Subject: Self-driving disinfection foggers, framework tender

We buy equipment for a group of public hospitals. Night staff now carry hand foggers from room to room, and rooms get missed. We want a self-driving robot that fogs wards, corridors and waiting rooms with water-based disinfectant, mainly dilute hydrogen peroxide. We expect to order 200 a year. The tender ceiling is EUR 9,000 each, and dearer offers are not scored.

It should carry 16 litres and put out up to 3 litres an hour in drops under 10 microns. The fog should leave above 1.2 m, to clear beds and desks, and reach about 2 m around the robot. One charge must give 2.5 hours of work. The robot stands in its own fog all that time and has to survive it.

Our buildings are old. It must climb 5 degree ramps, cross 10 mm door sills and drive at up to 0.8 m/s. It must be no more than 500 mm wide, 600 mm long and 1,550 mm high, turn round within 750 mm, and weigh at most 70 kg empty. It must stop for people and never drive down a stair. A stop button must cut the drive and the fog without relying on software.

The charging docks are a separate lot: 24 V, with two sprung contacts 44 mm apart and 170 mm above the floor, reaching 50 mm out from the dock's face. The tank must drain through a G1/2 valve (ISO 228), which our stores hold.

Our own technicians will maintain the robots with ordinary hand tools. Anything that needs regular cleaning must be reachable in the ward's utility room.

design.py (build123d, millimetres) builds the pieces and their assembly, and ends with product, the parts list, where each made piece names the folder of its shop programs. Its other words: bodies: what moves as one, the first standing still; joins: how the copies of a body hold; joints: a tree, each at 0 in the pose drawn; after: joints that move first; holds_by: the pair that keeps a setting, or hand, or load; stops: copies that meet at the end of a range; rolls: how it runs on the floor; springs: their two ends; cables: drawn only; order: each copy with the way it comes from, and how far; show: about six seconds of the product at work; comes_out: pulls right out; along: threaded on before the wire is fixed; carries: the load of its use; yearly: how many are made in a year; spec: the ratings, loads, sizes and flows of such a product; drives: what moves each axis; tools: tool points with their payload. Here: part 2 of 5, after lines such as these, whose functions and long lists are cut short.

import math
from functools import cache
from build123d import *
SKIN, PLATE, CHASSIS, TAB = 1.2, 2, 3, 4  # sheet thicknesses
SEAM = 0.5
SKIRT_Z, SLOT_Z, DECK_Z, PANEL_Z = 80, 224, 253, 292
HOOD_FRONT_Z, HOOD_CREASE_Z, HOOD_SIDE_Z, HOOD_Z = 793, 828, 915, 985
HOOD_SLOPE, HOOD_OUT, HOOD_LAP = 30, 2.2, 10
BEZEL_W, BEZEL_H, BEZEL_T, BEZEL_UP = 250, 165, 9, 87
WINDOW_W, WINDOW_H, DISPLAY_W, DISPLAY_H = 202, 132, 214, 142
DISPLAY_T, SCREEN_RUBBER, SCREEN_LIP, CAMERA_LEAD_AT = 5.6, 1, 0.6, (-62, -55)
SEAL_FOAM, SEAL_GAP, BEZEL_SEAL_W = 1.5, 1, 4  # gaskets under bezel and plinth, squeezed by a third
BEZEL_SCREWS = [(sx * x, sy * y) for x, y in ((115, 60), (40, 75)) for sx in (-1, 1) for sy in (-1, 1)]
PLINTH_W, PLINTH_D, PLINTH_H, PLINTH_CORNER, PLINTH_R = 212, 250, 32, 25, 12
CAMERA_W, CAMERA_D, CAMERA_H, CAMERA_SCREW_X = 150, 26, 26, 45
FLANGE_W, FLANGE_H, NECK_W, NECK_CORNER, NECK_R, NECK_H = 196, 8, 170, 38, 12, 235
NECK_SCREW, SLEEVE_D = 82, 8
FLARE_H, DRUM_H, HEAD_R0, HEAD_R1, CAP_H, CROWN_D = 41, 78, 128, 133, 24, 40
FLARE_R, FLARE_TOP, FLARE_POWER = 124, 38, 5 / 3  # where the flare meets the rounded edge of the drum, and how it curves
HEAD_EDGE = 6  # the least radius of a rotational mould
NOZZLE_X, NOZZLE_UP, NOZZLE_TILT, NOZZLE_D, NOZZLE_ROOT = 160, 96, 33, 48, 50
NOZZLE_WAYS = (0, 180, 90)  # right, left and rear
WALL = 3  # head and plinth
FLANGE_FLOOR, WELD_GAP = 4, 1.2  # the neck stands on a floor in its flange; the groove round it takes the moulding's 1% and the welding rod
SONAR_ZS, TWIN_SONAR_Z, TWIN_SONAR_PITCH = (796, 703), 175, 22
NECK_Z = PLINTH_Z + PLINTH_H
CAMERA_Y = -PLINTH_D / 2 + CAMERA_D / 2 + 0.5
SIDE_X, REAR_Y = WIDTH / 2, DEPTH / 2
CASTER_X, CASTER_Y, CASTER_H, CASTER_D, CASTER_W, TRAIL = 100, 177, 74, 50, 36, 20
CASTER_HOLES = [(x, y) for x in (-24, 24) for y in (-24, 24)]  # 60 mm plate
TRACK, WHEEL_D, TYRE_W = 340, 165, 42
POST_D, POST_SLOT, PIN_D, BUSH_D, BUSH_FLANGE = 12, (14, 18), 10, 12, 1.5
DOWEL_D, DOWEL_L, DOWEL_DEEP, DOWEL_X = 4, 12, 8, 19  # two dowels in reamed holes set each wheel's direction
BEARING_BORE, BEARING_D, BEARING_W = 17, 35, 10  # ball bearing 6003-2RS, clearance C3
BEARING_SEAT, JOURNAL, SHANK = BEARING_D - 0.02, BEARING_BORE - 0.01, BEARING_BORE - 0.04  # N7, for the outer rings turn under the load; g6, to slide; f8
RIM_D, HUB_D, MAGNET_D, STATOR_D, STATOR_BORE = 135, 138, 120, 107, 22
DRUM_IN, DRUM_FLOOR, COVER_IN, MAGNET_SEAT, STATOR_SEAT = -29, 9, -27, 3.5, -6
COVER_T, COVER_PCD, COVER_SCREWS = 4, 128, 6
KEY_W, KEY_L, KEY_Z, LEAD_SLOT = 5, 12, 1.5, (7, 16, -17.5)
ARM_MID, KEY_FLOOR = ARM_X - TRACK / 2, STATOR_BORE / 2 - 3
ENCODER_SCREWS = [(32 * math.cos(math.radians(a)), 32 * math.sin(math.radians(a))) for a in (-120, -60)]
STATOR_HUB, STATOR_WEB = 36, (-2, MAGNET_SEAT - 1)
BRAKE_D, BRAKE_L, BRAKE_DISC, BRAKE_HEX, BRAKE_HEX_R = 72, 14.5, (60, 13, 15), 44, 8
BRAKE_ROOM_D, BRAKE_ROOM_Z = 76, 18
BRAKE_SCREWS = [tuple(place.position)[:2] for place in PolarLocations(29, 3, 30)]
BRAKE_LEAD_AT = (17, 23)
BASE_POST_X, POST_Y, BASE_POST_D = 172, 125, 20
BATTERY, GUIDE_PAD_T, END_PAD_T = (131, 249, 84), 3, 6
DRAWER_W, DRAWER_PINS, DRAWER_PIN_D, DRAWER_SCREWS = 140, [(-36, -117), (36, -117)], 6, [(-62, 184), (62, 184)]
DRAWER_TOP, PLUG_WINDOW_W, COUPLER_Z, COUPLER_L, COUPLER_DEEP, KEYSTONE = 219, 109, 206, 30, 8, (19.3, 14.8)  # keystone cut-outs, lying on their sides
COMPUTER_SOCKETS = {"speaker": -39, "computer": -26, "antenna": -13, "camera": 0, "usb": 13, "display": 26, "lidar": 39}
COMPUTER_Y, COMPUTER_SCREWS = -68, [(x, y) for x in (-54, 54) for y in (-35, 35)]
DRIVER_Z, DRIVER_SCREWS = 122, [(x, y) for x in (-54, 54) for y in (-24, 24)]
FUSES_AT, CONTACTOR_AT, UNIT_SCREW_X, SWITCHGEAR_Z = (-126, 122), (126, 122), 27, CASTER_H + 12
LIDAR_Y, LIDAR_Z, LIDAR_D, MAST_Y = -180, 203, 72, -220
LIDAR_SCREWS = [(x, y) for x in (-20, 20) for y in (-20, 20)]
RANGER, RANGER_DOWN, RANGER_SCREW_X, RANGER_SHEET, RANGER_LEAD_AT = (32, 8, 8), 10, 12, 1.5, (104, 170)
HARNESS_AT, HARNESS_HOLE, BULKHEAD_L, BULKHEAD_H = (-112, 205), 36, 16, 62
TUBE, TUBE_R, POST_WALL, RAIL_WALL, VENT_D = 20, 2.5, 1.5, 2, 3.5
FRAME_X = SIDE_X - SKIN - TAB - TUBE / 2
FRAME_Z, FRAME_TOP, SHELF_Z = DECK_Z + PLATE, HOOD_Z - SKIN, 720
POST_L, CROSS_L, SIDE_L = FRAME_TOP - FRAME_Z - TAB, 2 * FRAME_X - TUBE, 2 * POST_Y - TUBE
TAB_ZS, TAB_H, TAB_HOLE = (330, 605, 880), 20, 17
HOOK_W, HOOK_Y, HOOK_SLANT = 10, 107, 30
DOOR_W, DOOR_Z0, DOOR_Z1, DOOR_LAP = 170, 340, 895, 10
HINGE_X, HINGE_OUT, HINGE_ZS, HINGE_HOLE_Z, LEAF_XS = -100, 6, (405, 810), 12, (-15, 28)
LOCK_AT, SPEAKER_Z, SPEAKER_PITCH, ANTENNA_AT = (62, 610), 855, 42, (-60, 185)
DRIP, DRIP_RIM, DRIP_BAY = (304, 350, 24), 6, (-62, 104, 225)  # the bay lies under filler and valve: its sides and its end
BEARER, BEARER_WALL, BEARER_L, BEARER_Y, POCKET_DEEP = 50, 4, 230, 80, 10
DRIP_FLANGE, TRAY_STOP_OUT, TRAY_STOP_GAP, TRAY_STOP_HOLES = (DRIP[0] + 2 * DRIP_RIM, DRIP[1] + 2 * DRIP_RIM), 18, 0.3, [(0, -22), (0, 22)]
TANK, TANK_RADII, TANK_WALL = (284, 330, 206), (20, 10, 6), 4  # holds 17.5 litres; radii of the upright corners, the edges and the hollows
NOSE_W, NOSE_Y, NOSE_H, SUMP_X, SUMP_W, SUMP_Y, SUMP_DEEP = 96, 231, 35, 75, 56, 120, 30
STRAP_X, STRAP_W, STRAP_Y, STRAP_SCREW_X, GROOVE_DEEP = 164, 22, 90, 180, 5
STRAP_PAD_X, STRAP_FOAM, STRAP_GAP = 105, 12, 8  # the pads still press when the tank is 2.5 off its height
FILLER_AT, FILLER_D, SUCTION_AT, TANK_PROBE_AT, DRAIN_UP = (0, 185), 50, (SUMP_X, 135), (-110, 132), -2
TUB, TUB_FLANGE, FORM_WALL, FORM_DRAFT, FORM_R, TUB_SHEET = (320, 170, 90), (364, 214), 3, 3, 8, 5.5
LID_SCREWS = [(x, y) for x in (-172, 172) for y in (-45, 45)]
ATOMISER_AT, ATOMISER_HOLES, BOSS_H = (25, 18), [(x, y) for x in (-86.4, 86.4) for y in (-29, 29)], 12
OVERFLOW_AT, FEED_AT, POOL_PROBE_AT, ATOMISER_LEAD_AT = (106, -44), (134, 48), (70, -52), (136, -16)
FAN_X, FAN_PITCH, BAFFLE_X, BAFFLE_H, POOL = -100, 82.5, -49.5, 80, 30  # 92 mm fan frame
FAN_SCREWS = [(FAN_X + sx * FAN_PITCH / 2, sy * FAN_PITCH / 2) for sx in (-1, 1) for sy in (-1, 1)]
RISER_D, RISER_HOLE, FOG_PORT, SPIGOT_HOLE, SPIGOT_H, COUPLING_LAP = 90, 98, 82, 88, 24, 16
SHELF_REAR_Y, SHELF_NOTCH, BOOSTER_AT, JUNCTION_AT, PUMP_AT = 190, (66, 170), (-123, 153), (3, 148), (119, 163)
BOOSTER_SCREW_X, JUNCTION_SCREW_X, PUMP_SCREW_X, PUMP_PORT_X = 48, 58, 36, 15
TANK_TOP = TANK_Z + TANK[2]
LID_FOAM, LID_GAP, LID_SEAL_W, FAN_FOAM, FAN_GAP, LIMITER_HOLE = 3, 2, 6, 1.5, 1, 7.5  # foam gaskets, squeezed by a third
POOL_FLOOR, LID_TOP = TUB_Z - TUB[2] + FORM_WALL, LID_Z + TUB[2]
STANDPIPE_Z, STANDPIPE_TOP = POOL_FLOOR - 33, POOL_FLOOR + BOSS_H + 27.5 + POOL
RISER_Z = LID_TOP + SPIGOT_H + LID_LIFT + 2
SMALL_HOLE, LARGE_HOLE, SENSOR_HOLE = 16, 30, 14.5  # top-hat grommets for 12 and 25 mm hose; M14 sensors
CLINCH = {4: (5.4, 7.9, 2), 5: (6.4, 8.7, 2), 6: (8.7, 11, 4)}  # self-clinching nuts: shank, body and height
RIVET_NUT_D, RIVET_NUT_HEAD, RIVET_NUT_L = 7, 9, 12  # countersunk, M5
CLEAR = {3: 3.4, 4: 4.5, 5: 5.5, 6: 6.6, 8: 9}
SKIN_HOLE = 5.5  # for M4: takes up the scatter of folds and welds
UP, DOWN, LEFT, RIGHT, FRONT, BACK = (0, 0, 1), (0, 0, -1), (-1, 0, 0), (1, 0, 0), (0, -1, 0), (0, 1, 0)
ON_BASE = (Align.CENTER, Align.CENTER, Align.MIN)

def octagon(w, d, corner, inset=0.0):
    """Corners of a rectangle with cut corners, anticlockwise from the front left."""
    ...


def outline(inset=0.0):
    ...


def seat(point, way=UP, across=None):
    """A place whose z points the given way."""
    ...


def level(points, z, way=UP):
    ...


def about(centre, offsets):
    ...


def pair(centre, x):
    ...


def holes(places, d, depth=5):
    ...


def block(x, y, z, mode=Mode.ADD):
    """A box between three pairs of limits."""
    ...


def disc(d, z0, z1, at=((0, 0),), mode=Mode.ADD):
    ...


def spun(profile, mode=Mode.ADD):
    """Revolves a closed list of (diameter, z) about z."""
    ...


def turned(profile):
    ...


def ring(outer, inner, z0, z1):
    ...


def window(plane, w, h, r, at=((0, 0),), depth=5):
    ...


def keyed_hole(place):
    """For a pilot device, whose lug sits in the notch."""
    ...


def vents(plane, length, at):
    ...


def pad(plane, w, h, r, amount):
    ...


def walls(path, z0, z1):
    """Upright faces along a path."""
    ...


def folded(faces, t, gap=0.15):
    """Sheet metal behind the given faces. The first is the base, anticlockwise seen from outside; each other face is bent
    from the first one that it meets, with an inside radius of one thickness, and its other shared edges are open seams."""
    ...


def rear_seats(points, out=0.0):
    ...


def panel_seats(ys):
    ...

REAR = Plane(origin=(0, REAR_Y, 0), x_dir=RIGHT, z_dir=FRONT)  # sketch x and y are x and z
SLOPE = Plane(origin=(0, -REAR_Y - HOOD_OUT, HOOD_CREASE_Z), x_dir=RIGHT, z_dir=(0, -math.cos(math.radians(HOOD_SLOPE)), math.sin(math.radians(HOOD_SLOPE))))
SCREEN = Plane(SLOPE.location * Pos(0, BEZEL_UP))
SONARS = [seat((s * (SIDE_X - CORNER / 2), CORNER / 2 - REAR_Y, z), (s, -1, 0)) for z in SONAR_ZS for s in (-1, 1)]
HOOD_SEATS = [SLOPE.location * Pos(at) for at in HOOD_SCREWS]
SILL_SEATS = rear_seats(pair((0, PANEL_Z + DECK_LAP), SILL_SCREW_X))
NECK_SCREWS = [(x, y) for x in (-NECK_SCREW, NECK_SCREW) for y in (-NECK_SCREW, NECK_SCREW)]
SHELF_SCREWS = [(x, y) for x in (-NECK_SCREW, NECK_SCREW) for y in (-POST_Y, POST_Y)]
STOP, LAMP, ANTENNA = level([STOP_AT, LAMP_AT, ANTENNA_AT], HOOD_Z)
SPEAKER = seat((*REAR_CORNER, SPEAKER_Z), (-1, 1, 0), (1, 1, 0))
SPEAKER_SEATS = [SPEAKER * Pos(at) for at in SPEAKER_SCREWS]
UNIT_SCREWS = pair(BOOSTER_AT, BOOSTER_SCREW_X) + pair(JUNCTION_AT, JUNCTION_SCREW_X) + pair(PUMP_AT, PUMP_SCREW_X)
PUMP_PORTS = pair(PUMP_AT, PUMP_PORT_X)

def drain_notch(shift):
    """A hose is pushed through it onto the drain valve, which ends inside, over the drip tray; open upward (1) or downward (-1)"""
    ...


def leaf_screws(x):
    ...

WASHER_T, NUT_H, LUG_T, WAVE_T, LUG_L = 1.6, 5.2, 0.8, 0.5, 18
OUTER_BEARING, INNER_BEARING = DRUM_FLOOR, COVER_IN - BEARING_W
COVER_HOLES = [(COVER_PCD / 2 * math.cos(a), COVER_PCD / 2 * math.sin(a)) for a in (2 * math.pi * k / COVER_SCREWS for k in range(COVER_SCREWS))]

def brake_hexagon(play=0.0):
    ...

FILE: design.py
COVER_OUT = DRUM_IN - COVER_T
COVER = [(44, INNER_BEARING - 2), (48, COVER_OUT), (HUB_D - 1, COVER_OUT), (HUB_D, COVER_OUT + 0.5), (HUB_D, DRUM_IN),
         (MAGNET_D - 0.08, DRUM_IN), (MAGNET_D - 0.08, COVER_IN - 0.4), (MAGNET_D - 0.8, COVER_IN)]
COVER_BORE = [(BEARING_D + 1, COVER_IN), (BEARING_SEAT, COVER_IN - 0.5), (BEARING_SEAT, INNER_BEARING), (30, INNER_BEARING), (30, INNER_BEARING - 2)]


def make_wheel_cover():
    with BuildPart() as cover:
        spun(COVER + COVER_BORE)
        holes(level(COVER_HOLES, DRUM_IN), CLEAR[4])
    return cover.part


# ---------------------------------------------------------------- welded frame
def square_tube(length, wall):
    with BuildSketch() as section:
        RectangleRounded(TUBE, TUBE, TUBE_R)
        RectangleRounded(TUBE - 2 * wall, TUBE - 2 * wall, TUBE_R - wall, mode=Mode.SUBTRACT)
    extrude(section.sketch, length / 2, both=True)


RAIL_HOLES = [(0, TUBE / 2, z) for z in (-NECK_SCREW, NECK_SCREW)]


def make_frame_post():
    with BuildPart() as post:
        square_tube(POST_L, POST_WALL)
    return post.part


def make_cross_rail():
    with BuildPart() as rail:
        square_tube(CROSS_L, RAIL_WALL)
        with Locations(*[seat(p, BACK) for p in RAIL_HOLES]):
            CounterSinkHole(RIVET_NUT_D / 2, RIVET_NUT_HEAD / 2, RAIL_WALL + 1, 90)
    return rail.part


def make_side_rail():
    with BuildPart() as rail:
        square_tube(SIDE_L, RAIL_WALL)
        holes([seat((0, TUBE / 2, 0), BACK)], VENT_D, 3)
    return rail.part


def make_frame_foot():
    """About its screw; the post stands toward +x."""
    reach = FRAME_X - BASE_POST_X + TUBE / 2
    with BuildPart() as foot:
        pad(Plane(origin=((reach - 12) / 2, 0, 0)), reach + 12, 30, 2, TAB)
        holes([seat((0, 0, 0))], CLEAR[8])
    return foot.part


def make_panel_tab():
    with BuildPart() as tab:
        pad(Plane.XY, TAB_H, 2 * TAB_HOLE + 14, 2, TAB)
        holes(level([(0, -TAB_HOLE), (0, TAB_HOLE)], 0), 4)
    return tab.part


# ---------------------------------------------------------------- cabinet
PANEL_TOP = HOOD_SIDE_Z + HOOD_LAP


def make_front_panel():
    rim, low = outline(), HOOD_FRONT_Z + HOOD_LAP
    path = [(-SIDE_X, -POST_Y - SEAM / 2), rim[7], *rim[:3], (SIDE_X, -POST_Y - SEAM / 2)]
    tops = [PANEL_TOP, PANEL_TOP, low, low, PANEL_TOP, PANEL_TOP]
    faces = [[(*path[k], PANEL_Z), (*path[k + 1], PANEL_Z), (*path[k + 1], tops[k + 1]), (*path[k], tops[k])] for k in (2, 1, 3, 0, 4)]
    with BuildPart() as panel:
        add(folded(faces, SKIN))
        holes(SONARS, SENSOR_HOLE)
        holes(panel_seats([-POST_Y - TAB_HOLE]), SKIN_HOLE)
    return panel.part


def hood_tab_seat(s):
    """Under a screw of the hood; x runs along the crease between its slope and the corner of the cabinet."""
    return seat((HOOD_SEATS[s > 0] * Pos(0, 0, -SKIN)).position, SLOPE.z_dir, SLOPE.z_dir.cross(Vector(s, -1, 0)))


def make_hood_tab():
    """Welded inside the front panel's corner, and bent over under the hood's slope"""
    corner = Plane(hood_tab_seat(1).inverse() * SONARS[1] * Pos(0, 0, -SKIN))
    knee = corner.origin.dot(corner.z_dir) / corner.z_dir.Y
    foot = Vector(0, knee, 0) + Vector(RIGHT).cross(corner.z_dir) * 55
    path = [(9, 0), (knee, 0), (foot.Y, foot.Z)]
    with BuildPart() as tab:
        add(folded([[(-10, *b), (10, *b), (10, *a), (-10, *a)] for a, b in zip(path, path[1:])], PLATE))
        holes([seat((0, 0, 0))], 4)
    return tab.part


SIDE_VENTS = [(x, z) for x in (-36, 36) for z in range(790, 860, 10)]


def make_side_panel():
    """Flat in xy: x runs fore and aft, y up."""
    with BuildPart() as panel:
        block((SEAM / 2 - POST_Y, POST_Y - SEAM / 2), (PANEL_Z, PANEL_TOP), (0, SKIN))
        holes(level(pair((0, TAB_ZS[0]), POST_Y - TAB_HOLE), 0), SKIN_HOLE)
        vents(Plane.XY, 60, SIDE_VENTS)  # air for the fan
    return panel.part


HOOK_DROP = TAB_H / 2 + TAB / math.tan(math.radians(HOOK_SLANT))  # from the middle of a tab to its hook's knee


def make_panel_hook():
    """Welded inside a side panel, with x up: as the panel is pushed up, the tongue wedges behind a tab of the frame"""
    y, tip = HOOK_W / 2, Vector(16, 0).rotate(Axis.Z, HOOK_SLANT)
    path = [(-25, 0), (0, 0), (tip.X, tip.Y)]
    with BuildPart() as hook:
        add(folded([[(x0, y, z0), (x1, y, z1), (x1, -y, z1), (x0, -y, z0)] for (x0, z0), (x1, z1) in zip(path, path[1:])], SKIN))
    return hook.part


def make_rear_panel():
    with BuildPart() as panel:
        faces = walls([(SIDE_X, POST_Y + SEAM / 2), *outline()[3:7], (-SIDE_X, POST_Y + SEAM / 2)], PANEL_Z, PANEL_TOP)
        add(folded([faces[k] for k in (2, 1, 3, 0, 4)], SKIN))
        window(REAR, DOOR_W, DOOR_Z1 - DOOR_Z0, 8, [(0, (DOOR_Z0 + DOOR_Z1) / 2)])
        holes(panel_seats([POST_Y + TAB_HOLE]) + SILL_SEATS, SKIN_HOLE)
        holes(rear_seats(leaf_screws(LEAF_XS[0])), CLEAR[4])
        holes(SPEAKER_SEATS, CLEAR[3])
        vents(Plane(SPEAKER), 32, [(0, y) for y in range(-14, 15, 7)])
        drain_notch(-1)
    return panel.part


def make_hinge_stiffener():
    """Lines the rear panel's corner, and spreads what the open door's hinges bear"""
    x, y = outline(SKIN)[5]
    with BuildPart() as stiffener:
        add(folded(walls([(-DOOR_W / 2 - 8, y), (x, y), (x - 20, y - 20)], HINGE_ZS[0] - 60, HINGE_ZS[1] + 60), CHASSIS))
        holes(rear_seats(leaf_screws(LEAF_XS[0])), SKIN_HOLE)
    return stiffener.part


LOCK_D, LOCK_FLATS, LOCK_L = 19, 16, 12


def make_service_door():
    with BuildPart() as door:
        pad(Plane(REAR.location * Pos(0, (DOOR_Z0 + DOOR_Z1) / 2)), DOOR_W + 2 * DOOR_LAP, DOOR_Z1 - DOOR_Z0 + 2 * DOOR_LAP, 10, -PLATE)
        holes(rear_seats(leaf_screws(LEAF_XS[1])), CLEAR[4])
        with BuildSketch(REAR):  # double-D hole for a 19 mm cam lock
            with Locations(LOCK_AT):
                Circle(LOCK_D / 2 + 0.25)
                Rectangle(LOCK_FLATS + 0.4, 2 * LOCK_D, mode=Mode.INTERSECT)
        extrude(amount=-PLATE, mode=Mode.SUBTRACT)
        vents(REAR, 70, [(10, z) for z in range(720, 770, 10)])
    return door.part


def make_lock_cam():
    """Cranked, so that its tip passes 0.6 behind the rear panel"""
    crank = LOCK_L + 0.1 - PLATE - SKIN - 0.6
    path = [(-9, PLATE), (11, PLATE), (11 + crank, PLATE + crank), (35, PLATE + crank)]
    with BuildPart() as cam:
        add(folded([[(x0, -8, z0), (x1, -8, z1), (x1, 8, z1), (x0, 8, z0)] for (x0, z0), (x1, z1) in zip(path, path[1:])], PLATE))
        fillet([e for e in cam.edges().filter_by(Axis.Z) if not path[0][0] + 1 < e.center().X < path[-1][0] - 1], 4)
        window(Plane.XY, 8.2, 8.2, 0.5)
    return cam.part


def make_hood():
    rim, tan = outline(-HOOD_OUT), math.tan(math.radians(HOOD_SLOPE))
    (nose, front), (side, shoulder) = rim[1], rim[2]
    brow, knee = front + (HOOD_Z - HOOD_CREASE_Z) * tan, HOOD_CREASE_Z + (shoulder - front) / tan
    deck = [(-side, brow, HOOD_Z), (side, brow, HOOD_Z), *[(*p, HOOD_Z) for p in rim[3:7]]]
    edge = lambda s: [(s * side, brow, HOOD_Z), (s * side, shoulder, knee), (s * nose, front, HOOD_CREASE_Z)]
    cheeks = [[*edge(s)[1:], (s * nose, front, HOOD_FRONT_Z), (s * side, shoulder, HOOD_SIDE_Z)] for s in (-1, 1)]
    flanks = [[*edge(s)[:2], (s * side, shoulder, HOOD_SIDE_Z), (s * side, -shoulder, HOOD_SIDE_Z), (s * side, -shoulder, HOOD_Z)] for s in (-1, 1)]
    with BuildPart() as hood:
        add(folded([deck, edge(1) + edge(-1)[::-1], *walls(rim[:2], HOOD_FRONT_Z, HOOD_CREASE_Z), *cheeks, *flanks, *walls(rim[3:7], HOOD_SIDE_Z, HOOD_Z)], SKIN))
        window(SCREEN, 150, 90, 6)
        holes([SCREEN.location * Pos(x, y) for x, y in BEZEL_SCREWS] + level(pair((0, CAMERA_Y), CAMERA_SCREW_X), HOOD_Z), CLEAR[3])
        holes(HOOD_SEATS, SKIN_HOLE)
        keyed_hole(STOP)
        keyed_hole(LAMP)
        holes(level([(0, 0)], HOOD_Z), RISER_HOLE)
        holes(level(NECK_SCREWS, HOOD_Z), CLEAR[5])
        holes([ANTENNA], SENSOR_HOLE)
        holes(level([CAMERA_LEAD_AT], HOOD_Z), SMALL_HOLE)
    return hood.part


def bezel_body(inset=0.0):
    with BuildPart() as body:
        with BuildSketch():
            RectangleRounded(BEZEL_W - 2 * inset, BEZEL_H - 2 * inset, 10 - inset)
        extrude(amount=BEZEL_T - inset, taper=2)
        fillet(body.edges().group_by(Axis.Z)[-1], 3 - inset)
    return body.part


def make_screen_bezel():
    with BuildPart() as bezel:
        add(bezel_body())
        add(bezel_body(2), mode=Mode.SUBTRACT)
        block((-BEZEL_W, BEZEL_W), (-BEZEL_H, BEZEL_H), (0, SEAL_GAP), Mode.SUBTRACT)  # the rim stands on the gasket
        with BuildSketch(Plane.XY.offset(BEZEL_T - 2)):  # bosses that stand on the hood, and ribs that place the display
            with Locations(*BEZEL_SCREWS):
                Circle(3.3)
            with GridLocations(150, DISPLAY_H + 2, 2, 2):
                Rectangle(30, 1.4)
            with GridLocations(DISPLAY_W + 2, 0, 2, 1):
                Rectangle(1.4, 60)
        extrude(amount=2 - BEZEL_T, taper=0.7)
        pad(Plane.XY.offset(BEZEL_T - 2), WINDOW_W + 2.4, WINDOW_H + 2.4, 3.2, -SCREEN_LIP)  # a lip that bites the screen gasket
        holes(level(BEZEL_SCREWS, 0), 2.4, BEZEL_T - 1.5)
        window(Plane.XY.offset(BEZEL_T), WINDOW_W, WINDOW_H, 2, depth=3)
    return bezel.part


def make_screen_gasket():
    """Solid rubber, stuck to the glass; the bezel's lip squeezes it by a fifth."""
    with BuildPart() as gasket:
        pad(Plane.XY, DISPLAY_W, DISPLAY_H, 4, SCREEN_RUBBER)
        window(Plane.XY, 181, 110, 1, [(0, 4)])
    return gasket.part


def make_bezel_gasket():
    with BuildPart() as gasket:
        pad(Plane.XY, BEZEL_W, BEZEL_H, 10, SEAL_FOAM)
        window(Plane.XY, BEZEL_W - 2 * BEZEL_SEAL_W, BEZEL_H - 2 * BEZEL_SEAL_W, 10 - BEZEL_SEAL_W)
    return gasket.part


def faceted(w, d, corner, r, inset, z=0.0):
    with BuildSketch(Plane.XY.offset(z)) as section:
        Polygon(*octagon(w, d, corner, inset), align=None)
        fillet(section.vertices(), r - inset)
    return section.sketch


def plinth_body(inset=0.0):
    with BuildPart() as body:
        extrude(faceted(PLINTH_W, PLINTH_D, PLINTH_CORNER, PLINTH_R, inset), PLINTH_H - inset, taper=FORM_DRAFT)
        fillet(body.edges().group_by(Axis.Z)[-1], 6 - inset)
    return body.part


CAMERA_WINDOW = (CAMERA_W + 2, CAMERA_H + 0.5)


def make_plinth():
    with BuildPart() as plinth:
        add(plinth_body())
        add(plinth_body(WALL), mode=Mode.SUBTRACT)
        holes(level(NECK_SCREWS, PLINTH_H), SLEEVE_D + 1)
        holes([seat((0, 0, PLINTH_H))], RISER_HOLE)
        block((-CAMERA_WINDOW[0] / 2, CAMERA_WINDOW[0] / 2), (-PLINTH_D, 10 - PLINTH_D / 2), (0, CAMERA_WINDOW[1]), Mode.SUBTRACT)
    return plinth.part


CAMERA_BOSS_D = 7


def make_plinth_gasket():
    """One sheet under plinth and camera, stuck to the hood"""
    plan = faceted(PLINTH_W, PLINTH_D, PLINTH_CORNER, PLINTH_R, 0)
    with BuildPart() as gasket:
        extrude(plan, SEAL_FOAM)
        holes([seat((0, 0, 0))], RISER_HOLE + 7)
        holes(level([CAMERA_LEAD_AT], 0), SMALL_HOLE + 7)
        holes(level(NECK_SCREWS, 0), SLEEVE_D)
        holes(level(pair((0, CAMERA_Y), CAMERA_SCREW_X), 0), CAMERA_BOSS_D + 0.5)
    return gasket.part


FLANGE_R, FLANGE_EDGE = 14, 3


def neck_section(inset):
    return faceted(NECK_W, NECK_W, NECK_CORNER, NECK_R, inset)


def make_neck_flange():
    recess = Plane.XY.offset(FLANGE_FLOOR) * neck_section(-WELD_GAP)
    with BuildPart() as flange:
        pad(Plane.XY, FLANGE_W, FLANGE_W, FLANGE_R, FLANGE_H)
        fillet(flange.edges().group_by(Axis.Z)[-1], FLANGE_EDGE)
        extrude(recess, FLANGE_H, mode=Mode.SUBTRACT)
        holes([seat((0, 0, 0))], SPIGOT_HOLE, FLANGE_H)  # places the riser
        holes(level(NECK_SCREWS, 0), SLEEVE_D + 0.5, FLANGE_H)
    return flange.part


NECK_SLEEVE = (SLEEVE_D, SLEEVE_D - 2, 0, NECK_Z + FLANGE_H - HOOD_Z)


def make_neck_sleeve():
    """Stands on the hood, so that the neck's screws clamp steel"""
    return ring(*NECK_SLEEVE)


def flare_slope(z):
    return FLARE_POWER * (FLARE_R - NECK_W / 2 - 6) / FLARE_TOP * (z / FLARE_TOP) ** (FLARE_POWER - 1)


def flare_section(z, inset):
    """Turns from the neck's eight sides into a circle."""
    inset, blend = inset * math.hypot(1, flare_slope(z)), (z / FLARE_TOP) ** FLARE_POWER
    spot = lambda p: p.normalized() * (p.length + blend * (FLARE_R - inset - p.length)) + Vector(0, 0, z)
    neck = neck_section(inset).face()
    return Face(Wire([Edge.make_three_point_arc(*[spot(side @ u) for u in (0, 0.5, 1)]) for side in neck.edges()])) if blend else neck


@cache
def head_body(inset=0.0):
    """Neck, flare, drum and dome as one shell, or with an inset the room in it; z = 0 is the top of the neck."""
    top, slope = FLARE_H + DRUM_H, flare_slope(FLARE_TOP)
    start, crown = FLARE_R - inset * math.hypot(1, slope), top + CAP_H - inset
    knee, rim = (HEAD_R0 - inset, FLARE_TOP + (HEAD_R0 - inset - start) / slope), (HEAD_R1 - inset, top + 1.5 - 0.8 * inset)
    sections = [flare_section(FLARE_TOP * k / 4, inset) for k in range(5)]
    with BuildPart() as body:
        extrude(sections[0], inset - NECK_H)
        fillet(body.edges().group_by(Axis.Z)[0], HEAD_EDGE - inset)
        loft(sections)
        with BuildSketch(Plane.XZ) as drum:
            with BuildLine():
                Polyline((CROWN_D / 2, crown), (0, crown), (0, FLARE_TOP), (start, FLARE_TOP), knee, rim)
                ThreePointArc(rim, (80, top + 15.5 - inset), (CROWN_D / 2, crown))
            make_face()
            fillet([v for v in drum.vertices() if v.X > FLARE_R], HEAD_EDGE - inset)
        revolve(axis=Axis.Z)
    return body.part


NOZZLE_SEAT = Pos(NOZZLE_X, 0, NOZZLE_UP) * Rot(0, 90 - NOZZLE_TILT, 0)  # z points out of the mouth
PORT_DEEP, FLOOR_PORT = 58, 34
FLOOR_PORTS = [tuple(place.position)[:2] for place in PolarLocations((FOG_PORT - FLOOR_PORT) / 2, 3, 90)]  # over the riser


def nozzle_port(turn):
    return Rot(0, 0, turn) * NOZZLE_SEAT * turned([(0, 0), (NOZZLE_ROOT, 0), (NOZZLE_ROOT, -PORT_DEEP), (0, -PORT_DEEP - 0.3 * NOZZLE_ROOT)])


def make_head():
    """The fog rises through the neck itself."""
    outside, room, ports = head_body(), head_body(WALL), [nozzle_port(turn) for turn in NOZZLE_WAYS]
    with BuildPart() as head:
        add(outside)
        add(room, mode=Mode.SUBTRACT)
        holes(level(FLOOR_PORTS, -NECK_H), FLOOR_PORT, 2 * WALL)
        holes([seat((0, 0, FLARE_H + DRUM_H + CAP_H))], CROWN_D, 2 * WALL)
        add(ports, mode=Mode.SUBTRACT)
    return head.part


def drum_cone(grow):
    """The head's drum, made thicker by grow, as the nozzle meets it."""
    slope = (HEAD_R1 - HEAD_R0) / DRUM_H
    cone = Pos(0, 0, FLARE_H - 80) * Solid.make_cone(HEAD_R0 - 80 * slope + grow, HEAD_R1 + 80 * slope + grow, DRUM_H + 160)
    return NOZZLE_SEAT.inverse() * Rot(0, 0, 180) * cone


def make_nozzle():
    """z = 0 is the mouth. The saddle is welded to the head, and the tube runs on through its wall."""
    with BuildPart() as saddle:
        spun([(0, -5), (NOZZLE_D + 7, -5), (NOZZLE_D + 9, -70), (0, -70)])
        add(drum_cone(2.5), mode=Mode.INTERSECT)
    with BuildPart() as tube:
        spun([(0, 0), (NOZZLE_D - 1, 0), (NOZZLE_D, -0.5), (NOZZLE_D + 4, -70), (0, -70)])
        add(saddle.part)
        add(drum_cone(0), mode=Mode.SUBTRACT)
    with BuildPart() as nozzle:
        spun([(0, -5), (NOZZLE_ROOT + 0.1, -5), (NOZZLE_ROOT - 1.3, -70), (0, -70)])
        add(drum_cone(0), mode=Mode.INTERSECT)
        add(drum_cone(-WALL), mode=Mode.SUBTRACT)
        add(tube.part)
        spun([(0, 0), (NOZZLE_D - 5, 0), (NOZZLE_D - 2.5, -70), (0, -70)], Mode.SUBTRACT)
    return nozzle.part


# ---------------------------------------------------------------- tank and fog unit
def form_body(plan, high, inset):
    """A drafted dish as it lies on its tool, floor upward."""
    with BuildPart() as body:
        extrude(plan, high - inset, taper=FORM_DRAFT)
        fillet(body.edges().group_by(Axis.Z)[-1], FORM_R - inset)
    return body.part


def formed(flange, outside, inside):
    extrude(flange, FORM_WALL)
    add(outside)
    add(inside, mode=Mode.SUBTRACT)
    fillet(faces().filter_by_position(Axis.Z, FORM_WALL, FORM_WALL).filter_by(Plane.XY)[0].inner_wires()[0].edges(), 1)


def tub_body(inset=0.0):
    with BuildSketch() as plan:
        RectangleRounded(TUB[0] - 2 * inset, TUB[1] - 2 * inset, 25 - inset)
    return form_body(plan.sketch, TUB[2], inset)


def tub_shell():
    with BuildSketch() as flange:
        Rectangle(*TUB_FLANGE)
    return flange.sketch, tub_body(), tub_body(FORM_WALL)


def drip_plan(inset):
    """The tray is formed upside down, so that its bay lies toward -y."""
    x, y, (left, right, end) = DRIP[0] / 2 - inset, DRIP[1] / 2 - inset, DRIP_BAY
    with BuildSketch() as plan:
        Polygon((x, -y), (x, y), (-x, y), (-x, -y), (left + inset, -y), (left + inset, inset - end), (right - inset, inset - end), (right - inset, -y), align=None)
        fillet([v for v in plan.vertices() if abs(v.Y + y) < 1 and abs(v.X) < x - 1], 14 + inset)
        fillet([v for v in plan.vertices() if abs(v.X) > x - 1 or v.Y < 1 + inset - end], 20 - inset)
    return plan.sketch


def drip_body(inset=0.0):
    return form_body(drip_plan(inset), DRIP[2], inset)


def make_drip_tray():
    shell = drip_plan(-DRIP_RIM), drip_body(), drip_body(FORM_WALL)
    with BuildPart() as tray:
        formed(*shell)
    return tray.part


def make_tray_stop():
    """An angle that is set against the drip tray's rim; about the middle of its screws."""
    x = TRAY_STOP_GAP - TRAY_STOP_OUT
    with BuildPart() as stop:
        add(folded([[(x, -35, 0), (x, 35, 0), (9, 35, 0), (9, -35, 0)], *walls([(x, -35), (x, 35)], 0, DRIP[2] + 4)], CHASSIS))
        holes(level(TRAY_STOP_HOLES, 0), CLEAR[6])
    return stop.part


LEAK_PILOT, LEAK_PILOT_D, BEARER_R = (-94, BEARER / 2, 3), 1.6, 5


def make_tank_bearer():
    with BuildPart() as bearer:
        with BuildSketch(Plane.YZ):
            RectangleRounded(BEARER, BEARER, BEARER_R)
            RectangleRounded(BEARER - 2 * BEARER_WALL, BEARER - 2 * BEARER_WALL, BEARER_R - BEARER_WALL, mode=Mode.SUBTRACT)
        extrude(amount=BEARER_L / 2, both=True)
        holes([seat(LEAK_PILOT, BACK)], LEAK_PILOT_D)
    return bearer.part


def creases(part, hollow=False):
    """The edges at which two faces meet at an angle; or only those that lie in a hollow."""
    normals = {}
    for face in part.faces():
        for edge in face.edges():
            normals.setdefault(edge, []).append(face.normal_at(edge @ 0.5))
    return [edge for edge, n in normals.items() if n[0].get_angle(n[-1]) > 5 and (not hollow or part.is_inside(edge @ 0.5 + (n[0] - n[-1]) * 0.1))]

def tank_body(inset=0.0):
    """z = 0 is the underside. A nose brings the filler to the door, and the drain leaves a sump; two pockets sit over the bearers,
    two grooves take the straps, and flutes stiffen the sides."""
    (w, d, h), (upright, outer, inner) = TANK, TANK_RADII
    rear, top, tip, chin = d / 2 - inset, h - inset, NOSE_Y - inset, h - NOSE_H + inset * math.tan(math.radians(45 / 2))
    with BuildPart() as pockets:
        with GridLocations(0, 2 * BEARER_Y, 1, 2):
            Box(BEARER_L + 7 + 2 * inset, BEARER + 3 + 2 * inset, 2 * (POCKET_DEEP + inset))
        fillet(pockets.edges().filter_by(Axis.Z), 3.5 + inset)
        fillet(pockets.edges().group_by(Axis.Z)[-1], 3 + inset)
    with BuildPart() as body:
        block((inset - w / 2, w / 2 - inset), (-rear, rear), (inset, top))
        fillet(body.edges().filter_by(Axis.Z), upright - inset)
        with BuildSketch(Plane.YZ):
            Polygon((rear, top), (rear, chin - tip + rear), (tip, chin), (tip, top), align=None)
        extrude(amount=NOSE_W / 2 - inset, both=True)
        block((SUMP_X - SUMP_W / 2 + inset, SUMP_X + SUMP_W / 2 - inset), (SUMP_Y + inset, rear), (inset - SUMP_DEEP, inset))
        fillet(creases(body.part, hollow=True), inner + inset)
        fillet(creases(body.part), outer - inset)
        add(pockets.part, mode=Mode.SUBTRACT)
        with BuildSketch(Plane.YZ):
            with Locations(*[(s * STRAP_Y, h + 20 - GROOVE_DEEP) for s in (-1, 1)]):
                RectangleRounded(STRAP_W + 16 + 2 * inset, 40 + 2 * inset, 7.5 + inset)
        extrude(amount=w, both=True, mode=Mode.SUBTRACT)
        disc(60 + 2 * inset, -1, h + 1, [(sx * (w / 2 + 25), y) for sx in (-1, 1) for y in (-30, 30)], Mode.SUBTRACT)
        fillet(creases(body.part), inner - inset)
    return body.part


TANK_PORTS = [(FILLER_AT, FILLER_D), (SUCTION_AT, SMALL_HOLE), (TANK_PROBE_AT, LARGE_HOLE), (OVERFLOW_AT, LARGE_HOLE)]
DRAIN_HOLE = 30


def make_tank():
    with BuildPart() as tank:
        add(tank_body())
        add(tank_body(TANK_WALL), mode=Mode.SUBTRACT)
        for at, d in TANK_PORTS:
            holes(level([at], TANK[2]), d, TANK_WALL + 1)
        holes([seat((SUMP_X, TANK[1] / 2, DRAIN_UP), BACK)], DRAIN_HOLE, TANK_WALL + 1)
    return tank.part


STRAP_Z = TANK_TOP - GROOVE_DEEP + STRAP_GAP + CHASSIS


def make_tank_strap():
    foot, toe = FRAME_Z + CHASSIS, STRAP_SCREW_X + 10
    path = [(-toe, foot), (-STRAP_X, foot), (-STRAP_X, STRAP_Z), (STRAP_X, STRAP_Z), (STRAP_X, foot), (toe, foot)]
    faces = [[(x0, -STRAP_W / 2, z0), (x1, -STRAP_W / 2, z1), (x1, STRAP_W / 2, z1), (x0, STRAP_W / 2, z0)] for (x0, z0), (x1, z1) in zip(path, path[1:])]
    with BuildPart() as strap:
        add(folded([faces[k] for k in (2, 1, 3, 0, 4)], CHASSIS))
        holes(level(pair((0, 0), STRAP_SCREW_X), FRAME_Z), CLEAR[5])
    return strap.part


def make_strap_pad():
    with BuildPart() as foam:
        pad(Plane.XY, 36, STRAP_W, 4, STRAP_FOAM)
    return foam.part


FILLER_THREAD, FILLER_H = (60, 3), 28
FILLER = [(FILLER_D - 1.4, -4), (FILLER_D - 0.4, -3.5), (FILLER_D - 0.4, 0), (68, 0), (68, 4), (55, 4), (55, 11), (FILLER_THREAD[0], 11), (FILLER_THREAD[0], FILLER_H - 2),
     (FILLER_THREAD[0] - 4, FILLER_H)]
FILLER_BORE = 44


def make_filler_neck():
    with BuildPart() as neck:
        spun([(FILLER_BORE, -4), *FILLER, (FILLER_BORE, FILLER_H)])
    return neck.part


G_HALF = (20.955, 1.814)  # G1/2 pipe thread, ISO 228
DRAIN_BOSS = [(DRAIN_HOLE - 1.4, -16), (DRAIN_HOLE - 0.4, -15.5), (DRAIN_HOLE - 0.4, 0), (36, 0), (36, 4), (34, 5)]  # most of its thread lies inside the sump
DRAIN_BORE = [(G_HALF[0], 5), (G_HALF[0], -9), (19.5, -9), (19.5, -12.5), (14, -14.15), (14, -16)]


def make_drain_boss():
    with BuildPart() as boss:
        spun(DRAIN_BOSS + DRAIN_BORE)
    return boss.part


def make_fog_shelf():
    """The notch in its rear edge leaves room to tip a can over the filler."""
    x, y, (side, notch) = FRAME_X - TUBE / 2 - 1, POST_Y + TUBE / 2, SHELF_NOTCH
    half = [(x, -y), (x, SHELF_REAR_Y - 20), (x - 20, SHELF_REAR_Y), (side, SHELF_REAR_Y), (side, notch)]
    with BuildPart() as shelf:
        with BuildSketch() as plan:
            Polygon(*half, *[(-u, v) for u, v in half[::-1]], align=None)
            with Locations(HARNESS_AT):  # an ear that holds the harness
                Circle(HARNESS_HOLE / 2 + 6)
            fillet([v for v in plan.vertices() if v.Y < SHELF_REAR_Y + 1], 4)
            RectangleRounded(TUB[0] + 4, TUB[1] + 4, 27, mode=Mode.SUBTRACT)
        extrude(amount=PLATE)
        holes(level(SHELF_SCREWS, 0), CLEAR[5])
        holes(level(LID_SCREWS + UNIT_SCREWS, 0), CLINCH[4][0])
        holes(level([HARNESS_AT], 0), HARNESS_HOLE)
        holes(level(PUMP_PORTS, 0), 18)
    return shelf.part


FEED_HOLE = 10
TUB_PORTS = [((x, -y), d) for (x, y), d in ((OVERFLOW_AT, 20), (ATOMISER_LEAD_AT, 20), (FEED_AT, FEED_HOLE))]  # the tub is formed upside down


def make_fog_tub():
    shell = tub_shell()
    with BuildPart() as tub:
        formed(*shell)
        holes(level(LID_SCREWS, 0), LIMITER_HOLE)
        for at, d in TUB_PORTS:
            holes(level([at], TUB[2]), d)
    return tub.part


FEED_SPIGOT = [(7.5, -26), (8.8, -22), (8.8, -6), (14, -6), (14, -FORM_WALL), (FEED_HOLE - 0.4, -FORM_WALL), (FEED_HOLE - 0.4, 0)]
FEED_BORE = 5.5


def make_feed_spigot():
    """Flush with the tub's floor, so that the pump, run backward, empties the pool."""
    return turned([(FEED_BORE, FEED_SPIGOT[0][1]), *FEED_SPIGOT, (FEED_BORE, 0)])


FAN_PORT = 86
LID_PORTS = [((0, 0), SPIGOT_HOLE), ((FAN_X, 0), FAN_PORT), (POOL_PROBE_AT, LARGE_HOLE)]


def make_fog_lid():
    shell = tub_shell()
    with BuildPart() as lid:
        formed(*shell)
        holes(level(LID_SCREWS, 0), LIMITER_HOLE)
        holes(level(FAN_SCREWS, TUB[2]), CLEAR[4])
        for at, d in LID_PORTS:
            holes(level([at], TUB[2]), d)
    return lid.part


def lid_gasket_corners():
    """A narrow frame under the lid's wall, with an ear round each limiter: each corner and its radius."""
    x, y, (ear_x, ear_y), ear = TUB[0] / 2 - 1 + LID_SEAL_W, TUB[1] / 2 - 1 + LID_SEAL_W, LID_SCREWS[-1], 9
    quarter = [(x, ear_y - ear, 3), (ear_x + ear, ear_y - ear, 6), (ear_x + ear, ear_y + ear, 6), (x, ear_y + ear, 3), (x, y, 24 + LID_SEAL_W)]
    half = quarter + [(-u, v, r) for u, v, r in quarter[::-1]]
    return half + [(-u, -v, r) for u, v, r in half]


def make_lid_gasket():
    corners = lid_gasket_corners()
    with BuildPart() as gasket:
        with BuildSketch() as plan:
            Polygon(*[(x, y) for x, y, _ in corners], align=None)
            for x, y, r in corners:
                fillet(plan.vertices().sort_by_distance((x, y, 0))[0], r)
        extrude(amount=LID_FOAM)
        window(Plane.XY, TUB[0] - 2, TUB[1] - 2, 24)
        holes(level(LID_SCREWS, 0), LIMITER_HOLE)
    return gasket.part


def make_fan_gasket():
    with BuildPart() as gasket:
        pad(Plane.XY, 92, 92, 3, FAN_FOAM)
        holes([seat((0, 0, 0))], FAN_PORT)
        holes(level(about((-FAN_X, 0), FAN_SCREWS), 0), CLEAR[4])
    return gasket.part


def make_baffle():
    """Hangs from the lid and sends the fan's air down over the pool."""
    with BuildPart() as baffle:
        with BuildSketch():
            Polygon((-72, 0), (-77, -5), (-77, -BAFFLE_H), (77, -BAFFLE_H), (77, -5), (72, 0), align=None)
        extrude(amount=FORM_WALL / 2, both=True)
    return baffle.part


ATOMISER_BOSS = (14, 2.7, 10)  # diameter, pilot hole and its depth


def make_atomiser_boss():
    d, pilot, deep = ATOMISER_BOSS
    with BuildPart() as boss:
        spun([(0, 0), (d, 0), (d, BOSS_H - 0.5), (d - 1, BOSS_H), (pilot, BOSS_H), (pilot, BOSS_H - deep), (0, BOSS_H - deep - 0.3 * pilot)])
    return boss.part


STANDPIPE = (20, 16, 0, STANDPIPE_TOP - STANDPIPE_Z)


def make_standpipe():
    """Its rim sets the pool's level, and the pool stays when the pump rests; the shut tank breathes through it."""
    return ring(*STANDPIPE)


LEAD_PIPE_Z, LEAD_PIPE_TOP = POOL_FLOOR - 10, STANDPIPE_TOP + 10
LEAD_PIPE = (*STANDPIPE[:3], LEAD_PIPE_TOP - LEAD_PIPE_Z)


def make_lead_pipe():
    """Takes the atomiser's lead down through the pool and the tub's floor, so that the lid comes off free of it."""
    return ring(*LEAD_PIPE)


SPIGOT = [(SPIGOT_HOLE - 1.2, -FORM_WALL), (SPIGOT_HOLE - 0.4, 0.4 - FORM_WALL), (SPIGOT_HOLE - 0.4, 0), (RISER_D + 6, 0), (RISER_D + 6, 3), (RISER_D, 3),
          (RISER_D, SPIGOT_H - 3), (RISER_D - 2, SPIGOT_H)]


def make_lid_spigot():
    return turned([(FOG_PORT, -FORM_WALL), *SPIGOT, (FOG_PORT, SPIGOT_H)])


RISER_L = NECK_Z - RISER_Z
# PE pipe 90 x 3.5, with a lead-in for the coupling and a spigot for the neck flange
RISER = [(RISER_D - 2, 0), (RISER_D, 3), (RISER_D, RISER_L), (SPIGOT_HOLE - 0.4, RISER_L), (SPIGOT_HOLE - 0.4, RISER_L + FLANGE_FLOOR - 1), (SPIGOT_HOLE - 1.4, RISER_L + FLANGE_FLOOR - 0.5)]
RISER_BORE = RISER_D - 7


def make_riser():
    return turned([(RISER_BORE, 0), *RISER, (RISER_BORE, RISER[-1][1])])


# ---------------------------------------------------------------- standard parts
def hexagon(across, z0, z1, mode=Mode.ADD):
    with BuildSketch(Plane.XY.offset(z0)) as section:
        RegularPolygon(across / 2, 6, major_radius=False)
    extrude(section.sketch, z1 - z0, mode=mode)


def make_button_screw(d, length):
    head, high, key = {3: (5.7, 1.65, 2), 4: (7.6, 2.2, 2.5), 5: (9.5, 2.75, 3), 6: (10.5, 3.3, 4)}[d]
    with BuildPart() as screw:
        spun([(0, -length), (0.8 * d, -length), (d, 0.1 * d - length), (d, 0), (head, 0), (head, 0.15 * high), (0.82 * head, 0.62 * high), (0.48 * head, high), (0, high)])
        hexagon(key, 0.35 * high, high, Mode.SUBTRACT)
    return screw.part


def make_cap_screw(d, length):
    head, key = {5: (8.5, 4), 6: (10, 5), 8: (13, 6)}[d]
    with BuildPart() as screw:
        spun([(0, -length), (0.8 * d, -length), (d, 0.1 * d - length), (d, 0), (head, 0), (head, 0.9 * d), (0.9 * head, d), (0, d)])
        hexagon(key, 0.45 * d, d, Mode.SUBTRACT)
    return screw.part


def make_shoulder_screw():
    """Its head stands 0.2 above the drawer."""
    high = PLATE + 0.2
    with BuildPart() as screw:
        spun([(0, -4.5), (3.2, -4.5), (4, -4.1), (4, 0), (DRAWER_PIN_D, 0), (DRAWER_PIN_D, high), (11, high), (12, high + 0.5), (12, high + 2.5), (0, high + 2.5)])
        hexagon(2.5, high, high + 2.5, Mode.SUBTRACT)
    return screw.part


def make_thumb_screw():
    return turned([(0, -16), (3.2, -16), (4, -15.6), (4, 0), (8, 0), (8, 6), (15, 6), (16, 6.5), (16, 9), (15, 9.5), (0, 9.5)])


def make_dowel():
    d, length = DOWEL_D, DOWEL_L
    return turned([(0, 0), (d - 0.8, 0), (d, 0.4), (d, length - 0.4), (d - 0.8, length), (0, length)])


def make_ring_lug():
    """Its barrel points along -x."""
    with BuildPart() as lug:
        disc(11, 0, LUG_T)
        block((-LUG_L, 0), (-2.5, 2.5), (0, LUG_T))
        with Locations(seat((-LUG_L, 0, 2.5), RIGHT)):
            Cylinder(2.3, 9, align=ON_BASE)
        holes([seat((0, 0, 0))], 6.4)
    return lug.part


def make_tapping_screw(d, length):
    with BuildPart() as screw:
        spun([(0, -length), (0.2 * d, -length), (d, 0.8 * d - length), (d, 0), (1.9 * d, 0), (1.9 * d, 0.48 * d), (1.3 * d, 0.82 * d), (0, 0.82 * d)])
    return screw.part


def make_nut(d, across, high):
    with BuildPart() as nut:
        hexagon(across, 0, high)
        disc(d, 0, high, mode=Mode.SUBTRACT)
    return nut.part


def make_locknut(d):
    across, hex_h, high = {4: (7, 3.2, 5), 6: (10, 5.2, 7)}[d]
    with BuildPart() as nut:
        hexagon(across, 0, hex_h)
        spun([(0, hex_h), (0.94 * across, hex_h), (0.8 * across, high), (0, high)])
        disc(d, 0, high, mode=Mode.SUBTRACT)
    return nut.part


def make_limiter():
    """Stands on the shelf, so that the lid's screws clamp steel and squeeze the gasket no further."""
    z = 2 * FORM_WALL + LID_GAP
    return turned([(CLEAR[4], 0), (7, 0), (7, z), (12, z), (12, z + 1), (CLEAR[4], z + 1)])


def make_hose_clip(hose_d):
    with BuildPart() as clip:
        add(ring(hose_d + 1, hose_d - 0.2, 0, 7))
        block((hose_d / 2 + 0.2, hose_d / 2 + 3), (-2.5, 2.5), (0, 7))
    return clip.part


def make_bearing_ring(outer, inner):
    c, w = 0.3, BEARING_W
    return turned([(inner + 2 * c, 0), (outer - 2 * c, 0), (outer, c), (outer, w - c), (outer - 2 * c, w), (inner + 2 * c, w), (inner, w - c), (inner, c)])


def make_clinch_nut(d):
    shank, body, high = CLINCH[d]
    return turned([(d, -0.9), (shank, -0.9), (shank, 0), (body, 0), (body, high), (d, high)])


def make_rivet_nut():
    return turned([(5, -RIVET_NUT_L), (RIVET_NUT_D, -RIVET_NUT_L), (RIVET_NUT_D, -1), (RIVET_NUT_HEAD, 0), (5.6, 0), (5.6, -5), (5, -5)])


def make_e_clip():
    with BuildPart() as clip:
        spun([(8, 0), (16, 0), (16, 1), (8, 1)])
        block((-3.3, 3.3), (-9, 0), (0, 1), Mode.SUBTRACT)
    return clip.part


def make_grommet(hole, bore, wall):
    """Barbed top-hat grommet, squeezed between its hole and what it carries; z = 0 is the wall's face."""
    inner, outer, back = bore - 0.4, hole + 0.4, -wall - 0.2
    return turned([(inner, back - 3), (hole - 1, back - 3), (hole + 1.4, back), (outer, back), (outer, 0), (hole + 6, 0), (hole + 6, 2.5), (inner, 2.5)])


def make_pivot_bush():
    tight = BUSH_D + 0.04
    return turned([(PIN_D, -10), (BUSH_D - 0.6, -10), (tight, -9.5), (tight, 0), (18, 0), (18, BUSH_FLANGE), (PIN_D, BUSH_FLANGE)])


# ---------------------------------------------------------------- bought units: running gear
def make_caster_plate():
    with BuildPart() as plate:
        pad(Plane.XY.offset(CASTER_H), 60, 60, 6, -2.5)
        spun([(0, 57), (16, 57), (16, 59), (10, 59), (10, 65), (40, 65), (44, CASTER_H - 2.5), (0, CASTER_H - 2.5)])
        holes(level(CASTER_HOLES, CASTER_H), CLEAR[6])
    return plate.part


def make_caster_fork():
    r, leg = CASTER_D / 2, CASTER_W / 2 + 1
    with BuildPart() as fork:
        spun([(10.1, 59), (46, 59), (46, 63), (43, 65), (10.1, 65)])
        with BuildSketch(Plane.YZ.offset(leg)) as cheek:
            Polygon((-TRAIL - 9, r - 8), (-TRAIL + 8, r - 8), (8, 50), (8, 60), (-16, 60), (-TRAIL - 9, 42), align=None)
            fillet(cheek.vertices().group_by(Axis.Y)[0], 6)
        mirror(extrude(amount=2.5), Plane.YZ)
        holes([seat((0, -TRAIL, r), RIGHT)], 8, 30)
    return fork.part


def make_caster_axle():
    leg = CASTER_W / 2 + 3.5
    with BuildPart() as bolt:
        disc(8, -leg - 5, leg + 6)
        hexagon(13, leg, leg + 5)
        hexagon(13, -leg - 5, -leg)
    return bolt.part


def make_caster_wheel():
    with BuildPart() as wheel:
        Cylinder(CASTER_D / 2, CASTER_W)
        fillet(wheel.edges().filter_by(GeomType.CIRCLE), 5)
        spun([(CASTER_D - 3, -1), (CASTER_D, -1.5), (CASTER_D, 1.5), (CASTER_D - 3, 1)], Mode.SUBTRACT)
        disc(14, -CASTER_W / 2 - 0.9, CASTER_W / 2 + 0.9)
        holes([seat((0, 0, 0))], 8.1, CASTER_W)
    return wheel.part


def make_tyre():
    with BuildPart() as tyre:
        Cylinder(WHEEL_D / 2, TYRE_W)
        fillet(tyre.edges().filter_by(GeomType.CIRCLE), 8)
        holes([seat((0, 0, 0))], RIM_D + 0.04, TYRE_W)
        for z in (-6, 4):
            spun([(WHEEL_D - 3, z), (WHEEL_D, z), (WHEEL_D, z + 2), (WHEEL_D - 3, z + 2)], Mode.SUBTRACT)
    return tyre.part


ENCODER_Z = COVER_IN + 4.1  # back of the encoder board


def make_stator():
    """27 wound teeth on a dished, keyed hub."""
    z0, (web, z1) = MAGNET_SEAT - 23, STATOR_WEB
    with BuildPart() as stator:
        spun([(STATOR_BORE, STATOR_SEAT), (STATOR_HUB, STATOR_SEAT), (40, web), (68, web), (68, z0), (76, z0), (76, z1), (STATOR_HUB, z1), (STATOR_HUB, 8), (STATOR_BORE, 8)])
        with PolarLocations(37.5, 27):
            with Locations((6.5, 0, (z0 + z1) / 2)):
                Box(13, 7.6, z1 - z0 + 9)
            with Locations((14.3, 0, (z0 + z1) / 2)):
                Box(3, 10, z1 - z0)
        block((-KEY_W / 2, KEY_W / 2), (0, STATOR_BORE / 2 + 2.3), (STATOR_SEAT, 8), Mode.SUBTRACT)
        block((-8, 8), (26, 35), (-19, web))  # socket for phases, Hall sensors, encoder and brake
        disc(6.5, ENCODER_Z, web, ENCODER_SCREWS)
        holes(level(ENCODER_SCREWS, ENCODER_Z), 3, 7)
        holes(level([*BRAKE_SCREWS, BRAKE_LEAD_AT], 0), CLEAR[3])
    return stator.part


def make_brake_body():
    """Coil, springs and armature in one ring, piloted on the stator's hub; three posts carry the outer plate."""
    (d, near, far), z0 = BRAKE_DISC, STATOR_WEB[1]
    with BuildPart() as body:
        spun([(STATOR_HUB + 0.05, z0), (BRAKE_D, z0), (BRAKE_D, near - 0.1), (51, near - 0.1), (51, 8), (STATOR_HUB + 0.05, 8)])
        disc(4.5, near - 0.1, far + 0.1, [tuple(place.position)[:2] for place in PolarLocations((BRAKE_D + d) / 4, 3, 90)])
        spun([(51, far + 0.1), (BRAKE_D, far + 0.1), (BRAKE_D, z0 + BRAKE_L), (51, z0 + BRAKE_L)])
        holes(level(BRAKE_SCREWS, z0), 3, 7)
    return body.part


def make_brake_disc():
    bore = brake_hexagon(0.1)
    with BuildPart() as lining:
        disc(*BRAKE_DISC)
        extrude(bore, BRAKE_ROOM_Z, mode=Mode.SUBTRACT)
    return lining.part


def make_magnet_ring():
    """30 magnets in a steel band."""
    with BuildPart() as rotor:
        spun([(STATOR_D + 1, MAGNET_SEAT - 24), (MAGNET_D - 0.06, MAGNET_SEAT - 24), (MAGNET_D - 0.06, MAGNET_SEAT), (STATOR_D + 1, MAGNET_SEAT)])
        with PolarLocations(STATOR_D / 2 + 1.5, 30):
            Box(4, 0.8, 60, mode=Mode.SUBTRACT)
    return rotor.part


def make_encoder_board():
    with BuildPart() as board:
        spun([(42, -1.6), (72, -1.6), (72, 0), (42, 0)])
        block((-22, 22), (-40, -15), (-2, 1), Mode.INTERSECT)
        holes(level(ENCODER_SCREWS, 0), 3.2)
    return board.part


def make_axle_key():
    with BuildPart() as key:
        with BuildSketch(Plane(origin=(0, KEY_FLOOR, KEY_Z), x_dir=UP, z_dir=BACK)):
            SlotOverall(KEY_L, KEY_W)
        extrude(amount=KEY_W)
    return key.part


# ---------------------------------------------------------------- bought units: electrics
def cased(size, flange, screws, fins=0):
    """A closed unit on a 4 mm mounting flange."""
    pad(Plane.XY, *flange, 3, 4)
    pad(Plane.XY, size[0], size[1], 3, size[2])
    holes(level(screws, 0), CLEAR[4])
    if fins:
        with Locations((0, 0, size[2])):
            with GridLocations(size[0] / (fins + 1), 0, fins, 1):
                Box(size[0] / (fins + 1) / 2, size[1] + 2, 10, mode=Mode.SUBTRACT)


def make_battery():
    with BuildPart() as battery:
        Box(*BATTERY, align=ON_BASE)
        fillet(battery.edges(), 4)
        with BuildSketch(Plane.XY.offset(BATTERY[2] - 28)):  # the pull strap lies flat against the rear face
            with Locations((0, BATTERY[1] / 2)):
                Trapezoid(104, 4, 25, align=(Align.CENTER, Align.MIN))
                Trapezoid(96, 2.5, 25, align=(Align.CENTER, Align.MIN), mode=Mode.SUBTRACT)
        extrude(amount=20)
    return battery.part


def make_computer():
    with BuildPart() as computer:
        cased((92, 100, 36), (120, 100), COMPUTER_SCREWS, 11)
        for x in COMPUTER_SOCKETS.values():
            block((x - 5.5, x + 5.5), (47, 53), (19, 27))
    return computer.part


def make_coupler():
    """Snaps into the drawer's flange from inside; z = 0 is the flange's outer face."""
    x, y = KEYSTONE[0] / 2 - 0.1, KEYSTONE[1] / 2 - 0.1
    with BuildPart() as coupler:
        block((-x, x), (-y, y), (-COUPLER_L, 2))
        block((-x + 3, x - 3), (-y - 1, y + 1), (-PLATE - 2, -PLATE))
        with BuildSketch(Plane.XZ):  # two sprung barbs
            Polygon((-x - 0.6, 0), (x + 0.6, 0), (x, 2), (-x, 2), align=None)
        extrude(amount=y, both=True)
        with GridLocations(2 * x - 3.4, 0, 2, 1):
            Box(1.2, 2 * y, 24, mode=Mode.SUBTRACT)
        window(Plane.XY, 12, 7, 1, depth=COUPLER_DEEP)
    return coupler.part


def make_motor_driver():
    with BuildPart() as driver:
        cased((92, 72, 28), (120, 72), DRIVER_SCREWS)
        for x in (-46, 46):
            block((x - 4, x + 4), (-33, -13), (9, 21))
        block((-38, 30), (36, 40), (9, 21))
        block((-28, 28), (-28, -4), (28, 32))
    return driver.part


FUSE_STUDS = [(x, y) for x in (14, 0, -14) for y in (-14, 14)]  # front and rear stud of the 40, 10 and 5 A ways


def make_fuse_block():
    with BuildPart() as fuses:
        cased((42, 40, 26), (66, 24), pair((0, 0), UNIT_SCREW_X))
        disc(8, 26, 30, FUSE_STUDS)
        for x, _ in FUSE_STUDS[::2]:
            block((x - 2.5, x + 2.5), (-9, 9), (26, 35))
    return fuses.part


def make_contactor():
    with BuildPart() as contactor:
        cased((40, 38, 58), (66, 24), pair((0, 0), UNIT_SCREW_X))
        for x, z in ((8, 50), (-10, 35)):
            block((x - 5, x + 5), (19, 23), (z - 5, z + 5))
    return contactor.part


BOOSTER_SOCKETS = [(-20, 9), (20, -8), (30, 9)]  # supply, output and enable


def make_booster():
    with BuildPart() as booster:
        cased((80, 44, 35), (108, 44), pair((0, 0), BOOSTER_SCREW_X), 7)
        disc(10, 28, 38, BOOSTER_SOCKETS)
    return booster.part


PORTS, TRUNK_PORT, TRUNK_PLUG_H = [(x, y) for y in (-11, 11) for x in range(-15, 46, 12)], (-36, 0), 56


def make_junction_box():
    """Twelve M8 sockets, and the trunk's M23 socket with its plug."""
    with BuildPart() as box:
        cased((104, 40, 24), (128, 40), pair((0, 0), JUNCTION_SCREW_X))
        disc(9, 24, 29, PORTS)
        disc(23, 24, 30, [TRUNK_PORT])
        disc(26, 30, TRUNK_PLUG_H, [TRUNK_PORT])
    return box.part


def make_bulkhead_socket():
    """Its flange seals on the deck."""
    return turned(pilot(44, 4, HARNESS_HOLE, BULKHEAD_L)[:5] + [(44, 4), (HARNESS_HOLE, 4), (HARNESS_HOLE, 22), (0, 22)])


def make_bulkhead_plug():
    return turned([(0, 22), (HARNESS_HOLE, 22), (HARNESS_HOLE, 8), (44, 8), (44, 28), (40, 30), (40, BULKHEAD_H - 6), (HARNESS_HOLE - 2, BULKHEAD_H), (0, BULKHEAD_H)])


def make_lidar_base():
    with BuildPart() as base:
        spun([(0, 0), (LIDAR_D + 2, 0), (LIDAR_D + 2, 18), (20, 18), (20, 27), (24, 27), (24, 30), (0, 30)])
        holes(level(LIDAR_SCREWS, 0), 3, 7)
    return base.part


def make_lidar_head():
    with BuildPart() as head:
        spun([(20.1, 18.5), (LIDAR_D - 2, 18.5), (LIDAR_D - 2, 38), (LIDAR_D - 8, 41), (0, 41), (0, 30), (24.1, 30), (24.1, 26.9), (20.1, 26.9)])
        holes([seat((x, -LIDAR_D / 2, 30), FRONT) for x in (-11, 11)], 10, 7)
    return head.part


def make_twin_sonar():
    """z = 0 lies on the mast."""
    with BuildPart() as sonar:
        pad(Plane.XY, 60, 22, 2, 5)
        disc(16, 5, REAR_Y + MAST_Y + 0.5, pair((0, 0), TWIN_SONAR_PITCH / 2))
        holes(level(pair((0, 0), TWIN_SONAR_PITCH / 2), REAR_Y + MAST_Y + 0.5), 13, 1)
        holes(level(pair((0, 0), 25), 0), 3, 6)
    return sonar.part


def pilot(flange, high, thread, length):
    """A panel device: a flange on z = 0 and a threaded barrel behind it."""
    return [(0, -length), (thread - 1, -length), (thread, 0.5 - length), (thread, 0), (flange, 0), (flange, high / 2), (flange - high, high)]


def make_sonar():
    return turned(pilot(19, 1.6, 14, 30) + [(12, 1.6), (12, 1), (0, 1)])


def make_drop_sensor():
    return turned(pilot(23, 2, 18, 40) + [(0, 2)])


def make_cliff_ranger():
    with BuildPart() as ranger:
        pad(Plane.XY, *RANGER[:2], 1.5, RANGER[2])
        holes(level(pair((0, 0), 3.5), RANGER[2]), 5, 0.5)
        holes(level(pair((0, 0), RANGER_SCREW_X), 0), CLEAR[3], RANGER[2])
    return ranger.part


def make_dock_receiver():
    return turned(pilot(19, 2, 14, 30) + [(12, 2), (8, 5), (0, 6)])


def make_antenna():
    return turned(pilot(46, 12, 14, 14) + [(0, 12)])


def make_status_lamp():
    with BuildPart() as lamp:
        add(keyed(pilot(46, 2, 22, 42)[:5] + [(46, 10), (43, 11), (43, 40), (0, 40)]))  # a dome on a collar
        fillet(lamp.edges().sort_by(Axis.Z)[-1], 19)
    return lamp.part


STOP_TRAVEL = 4
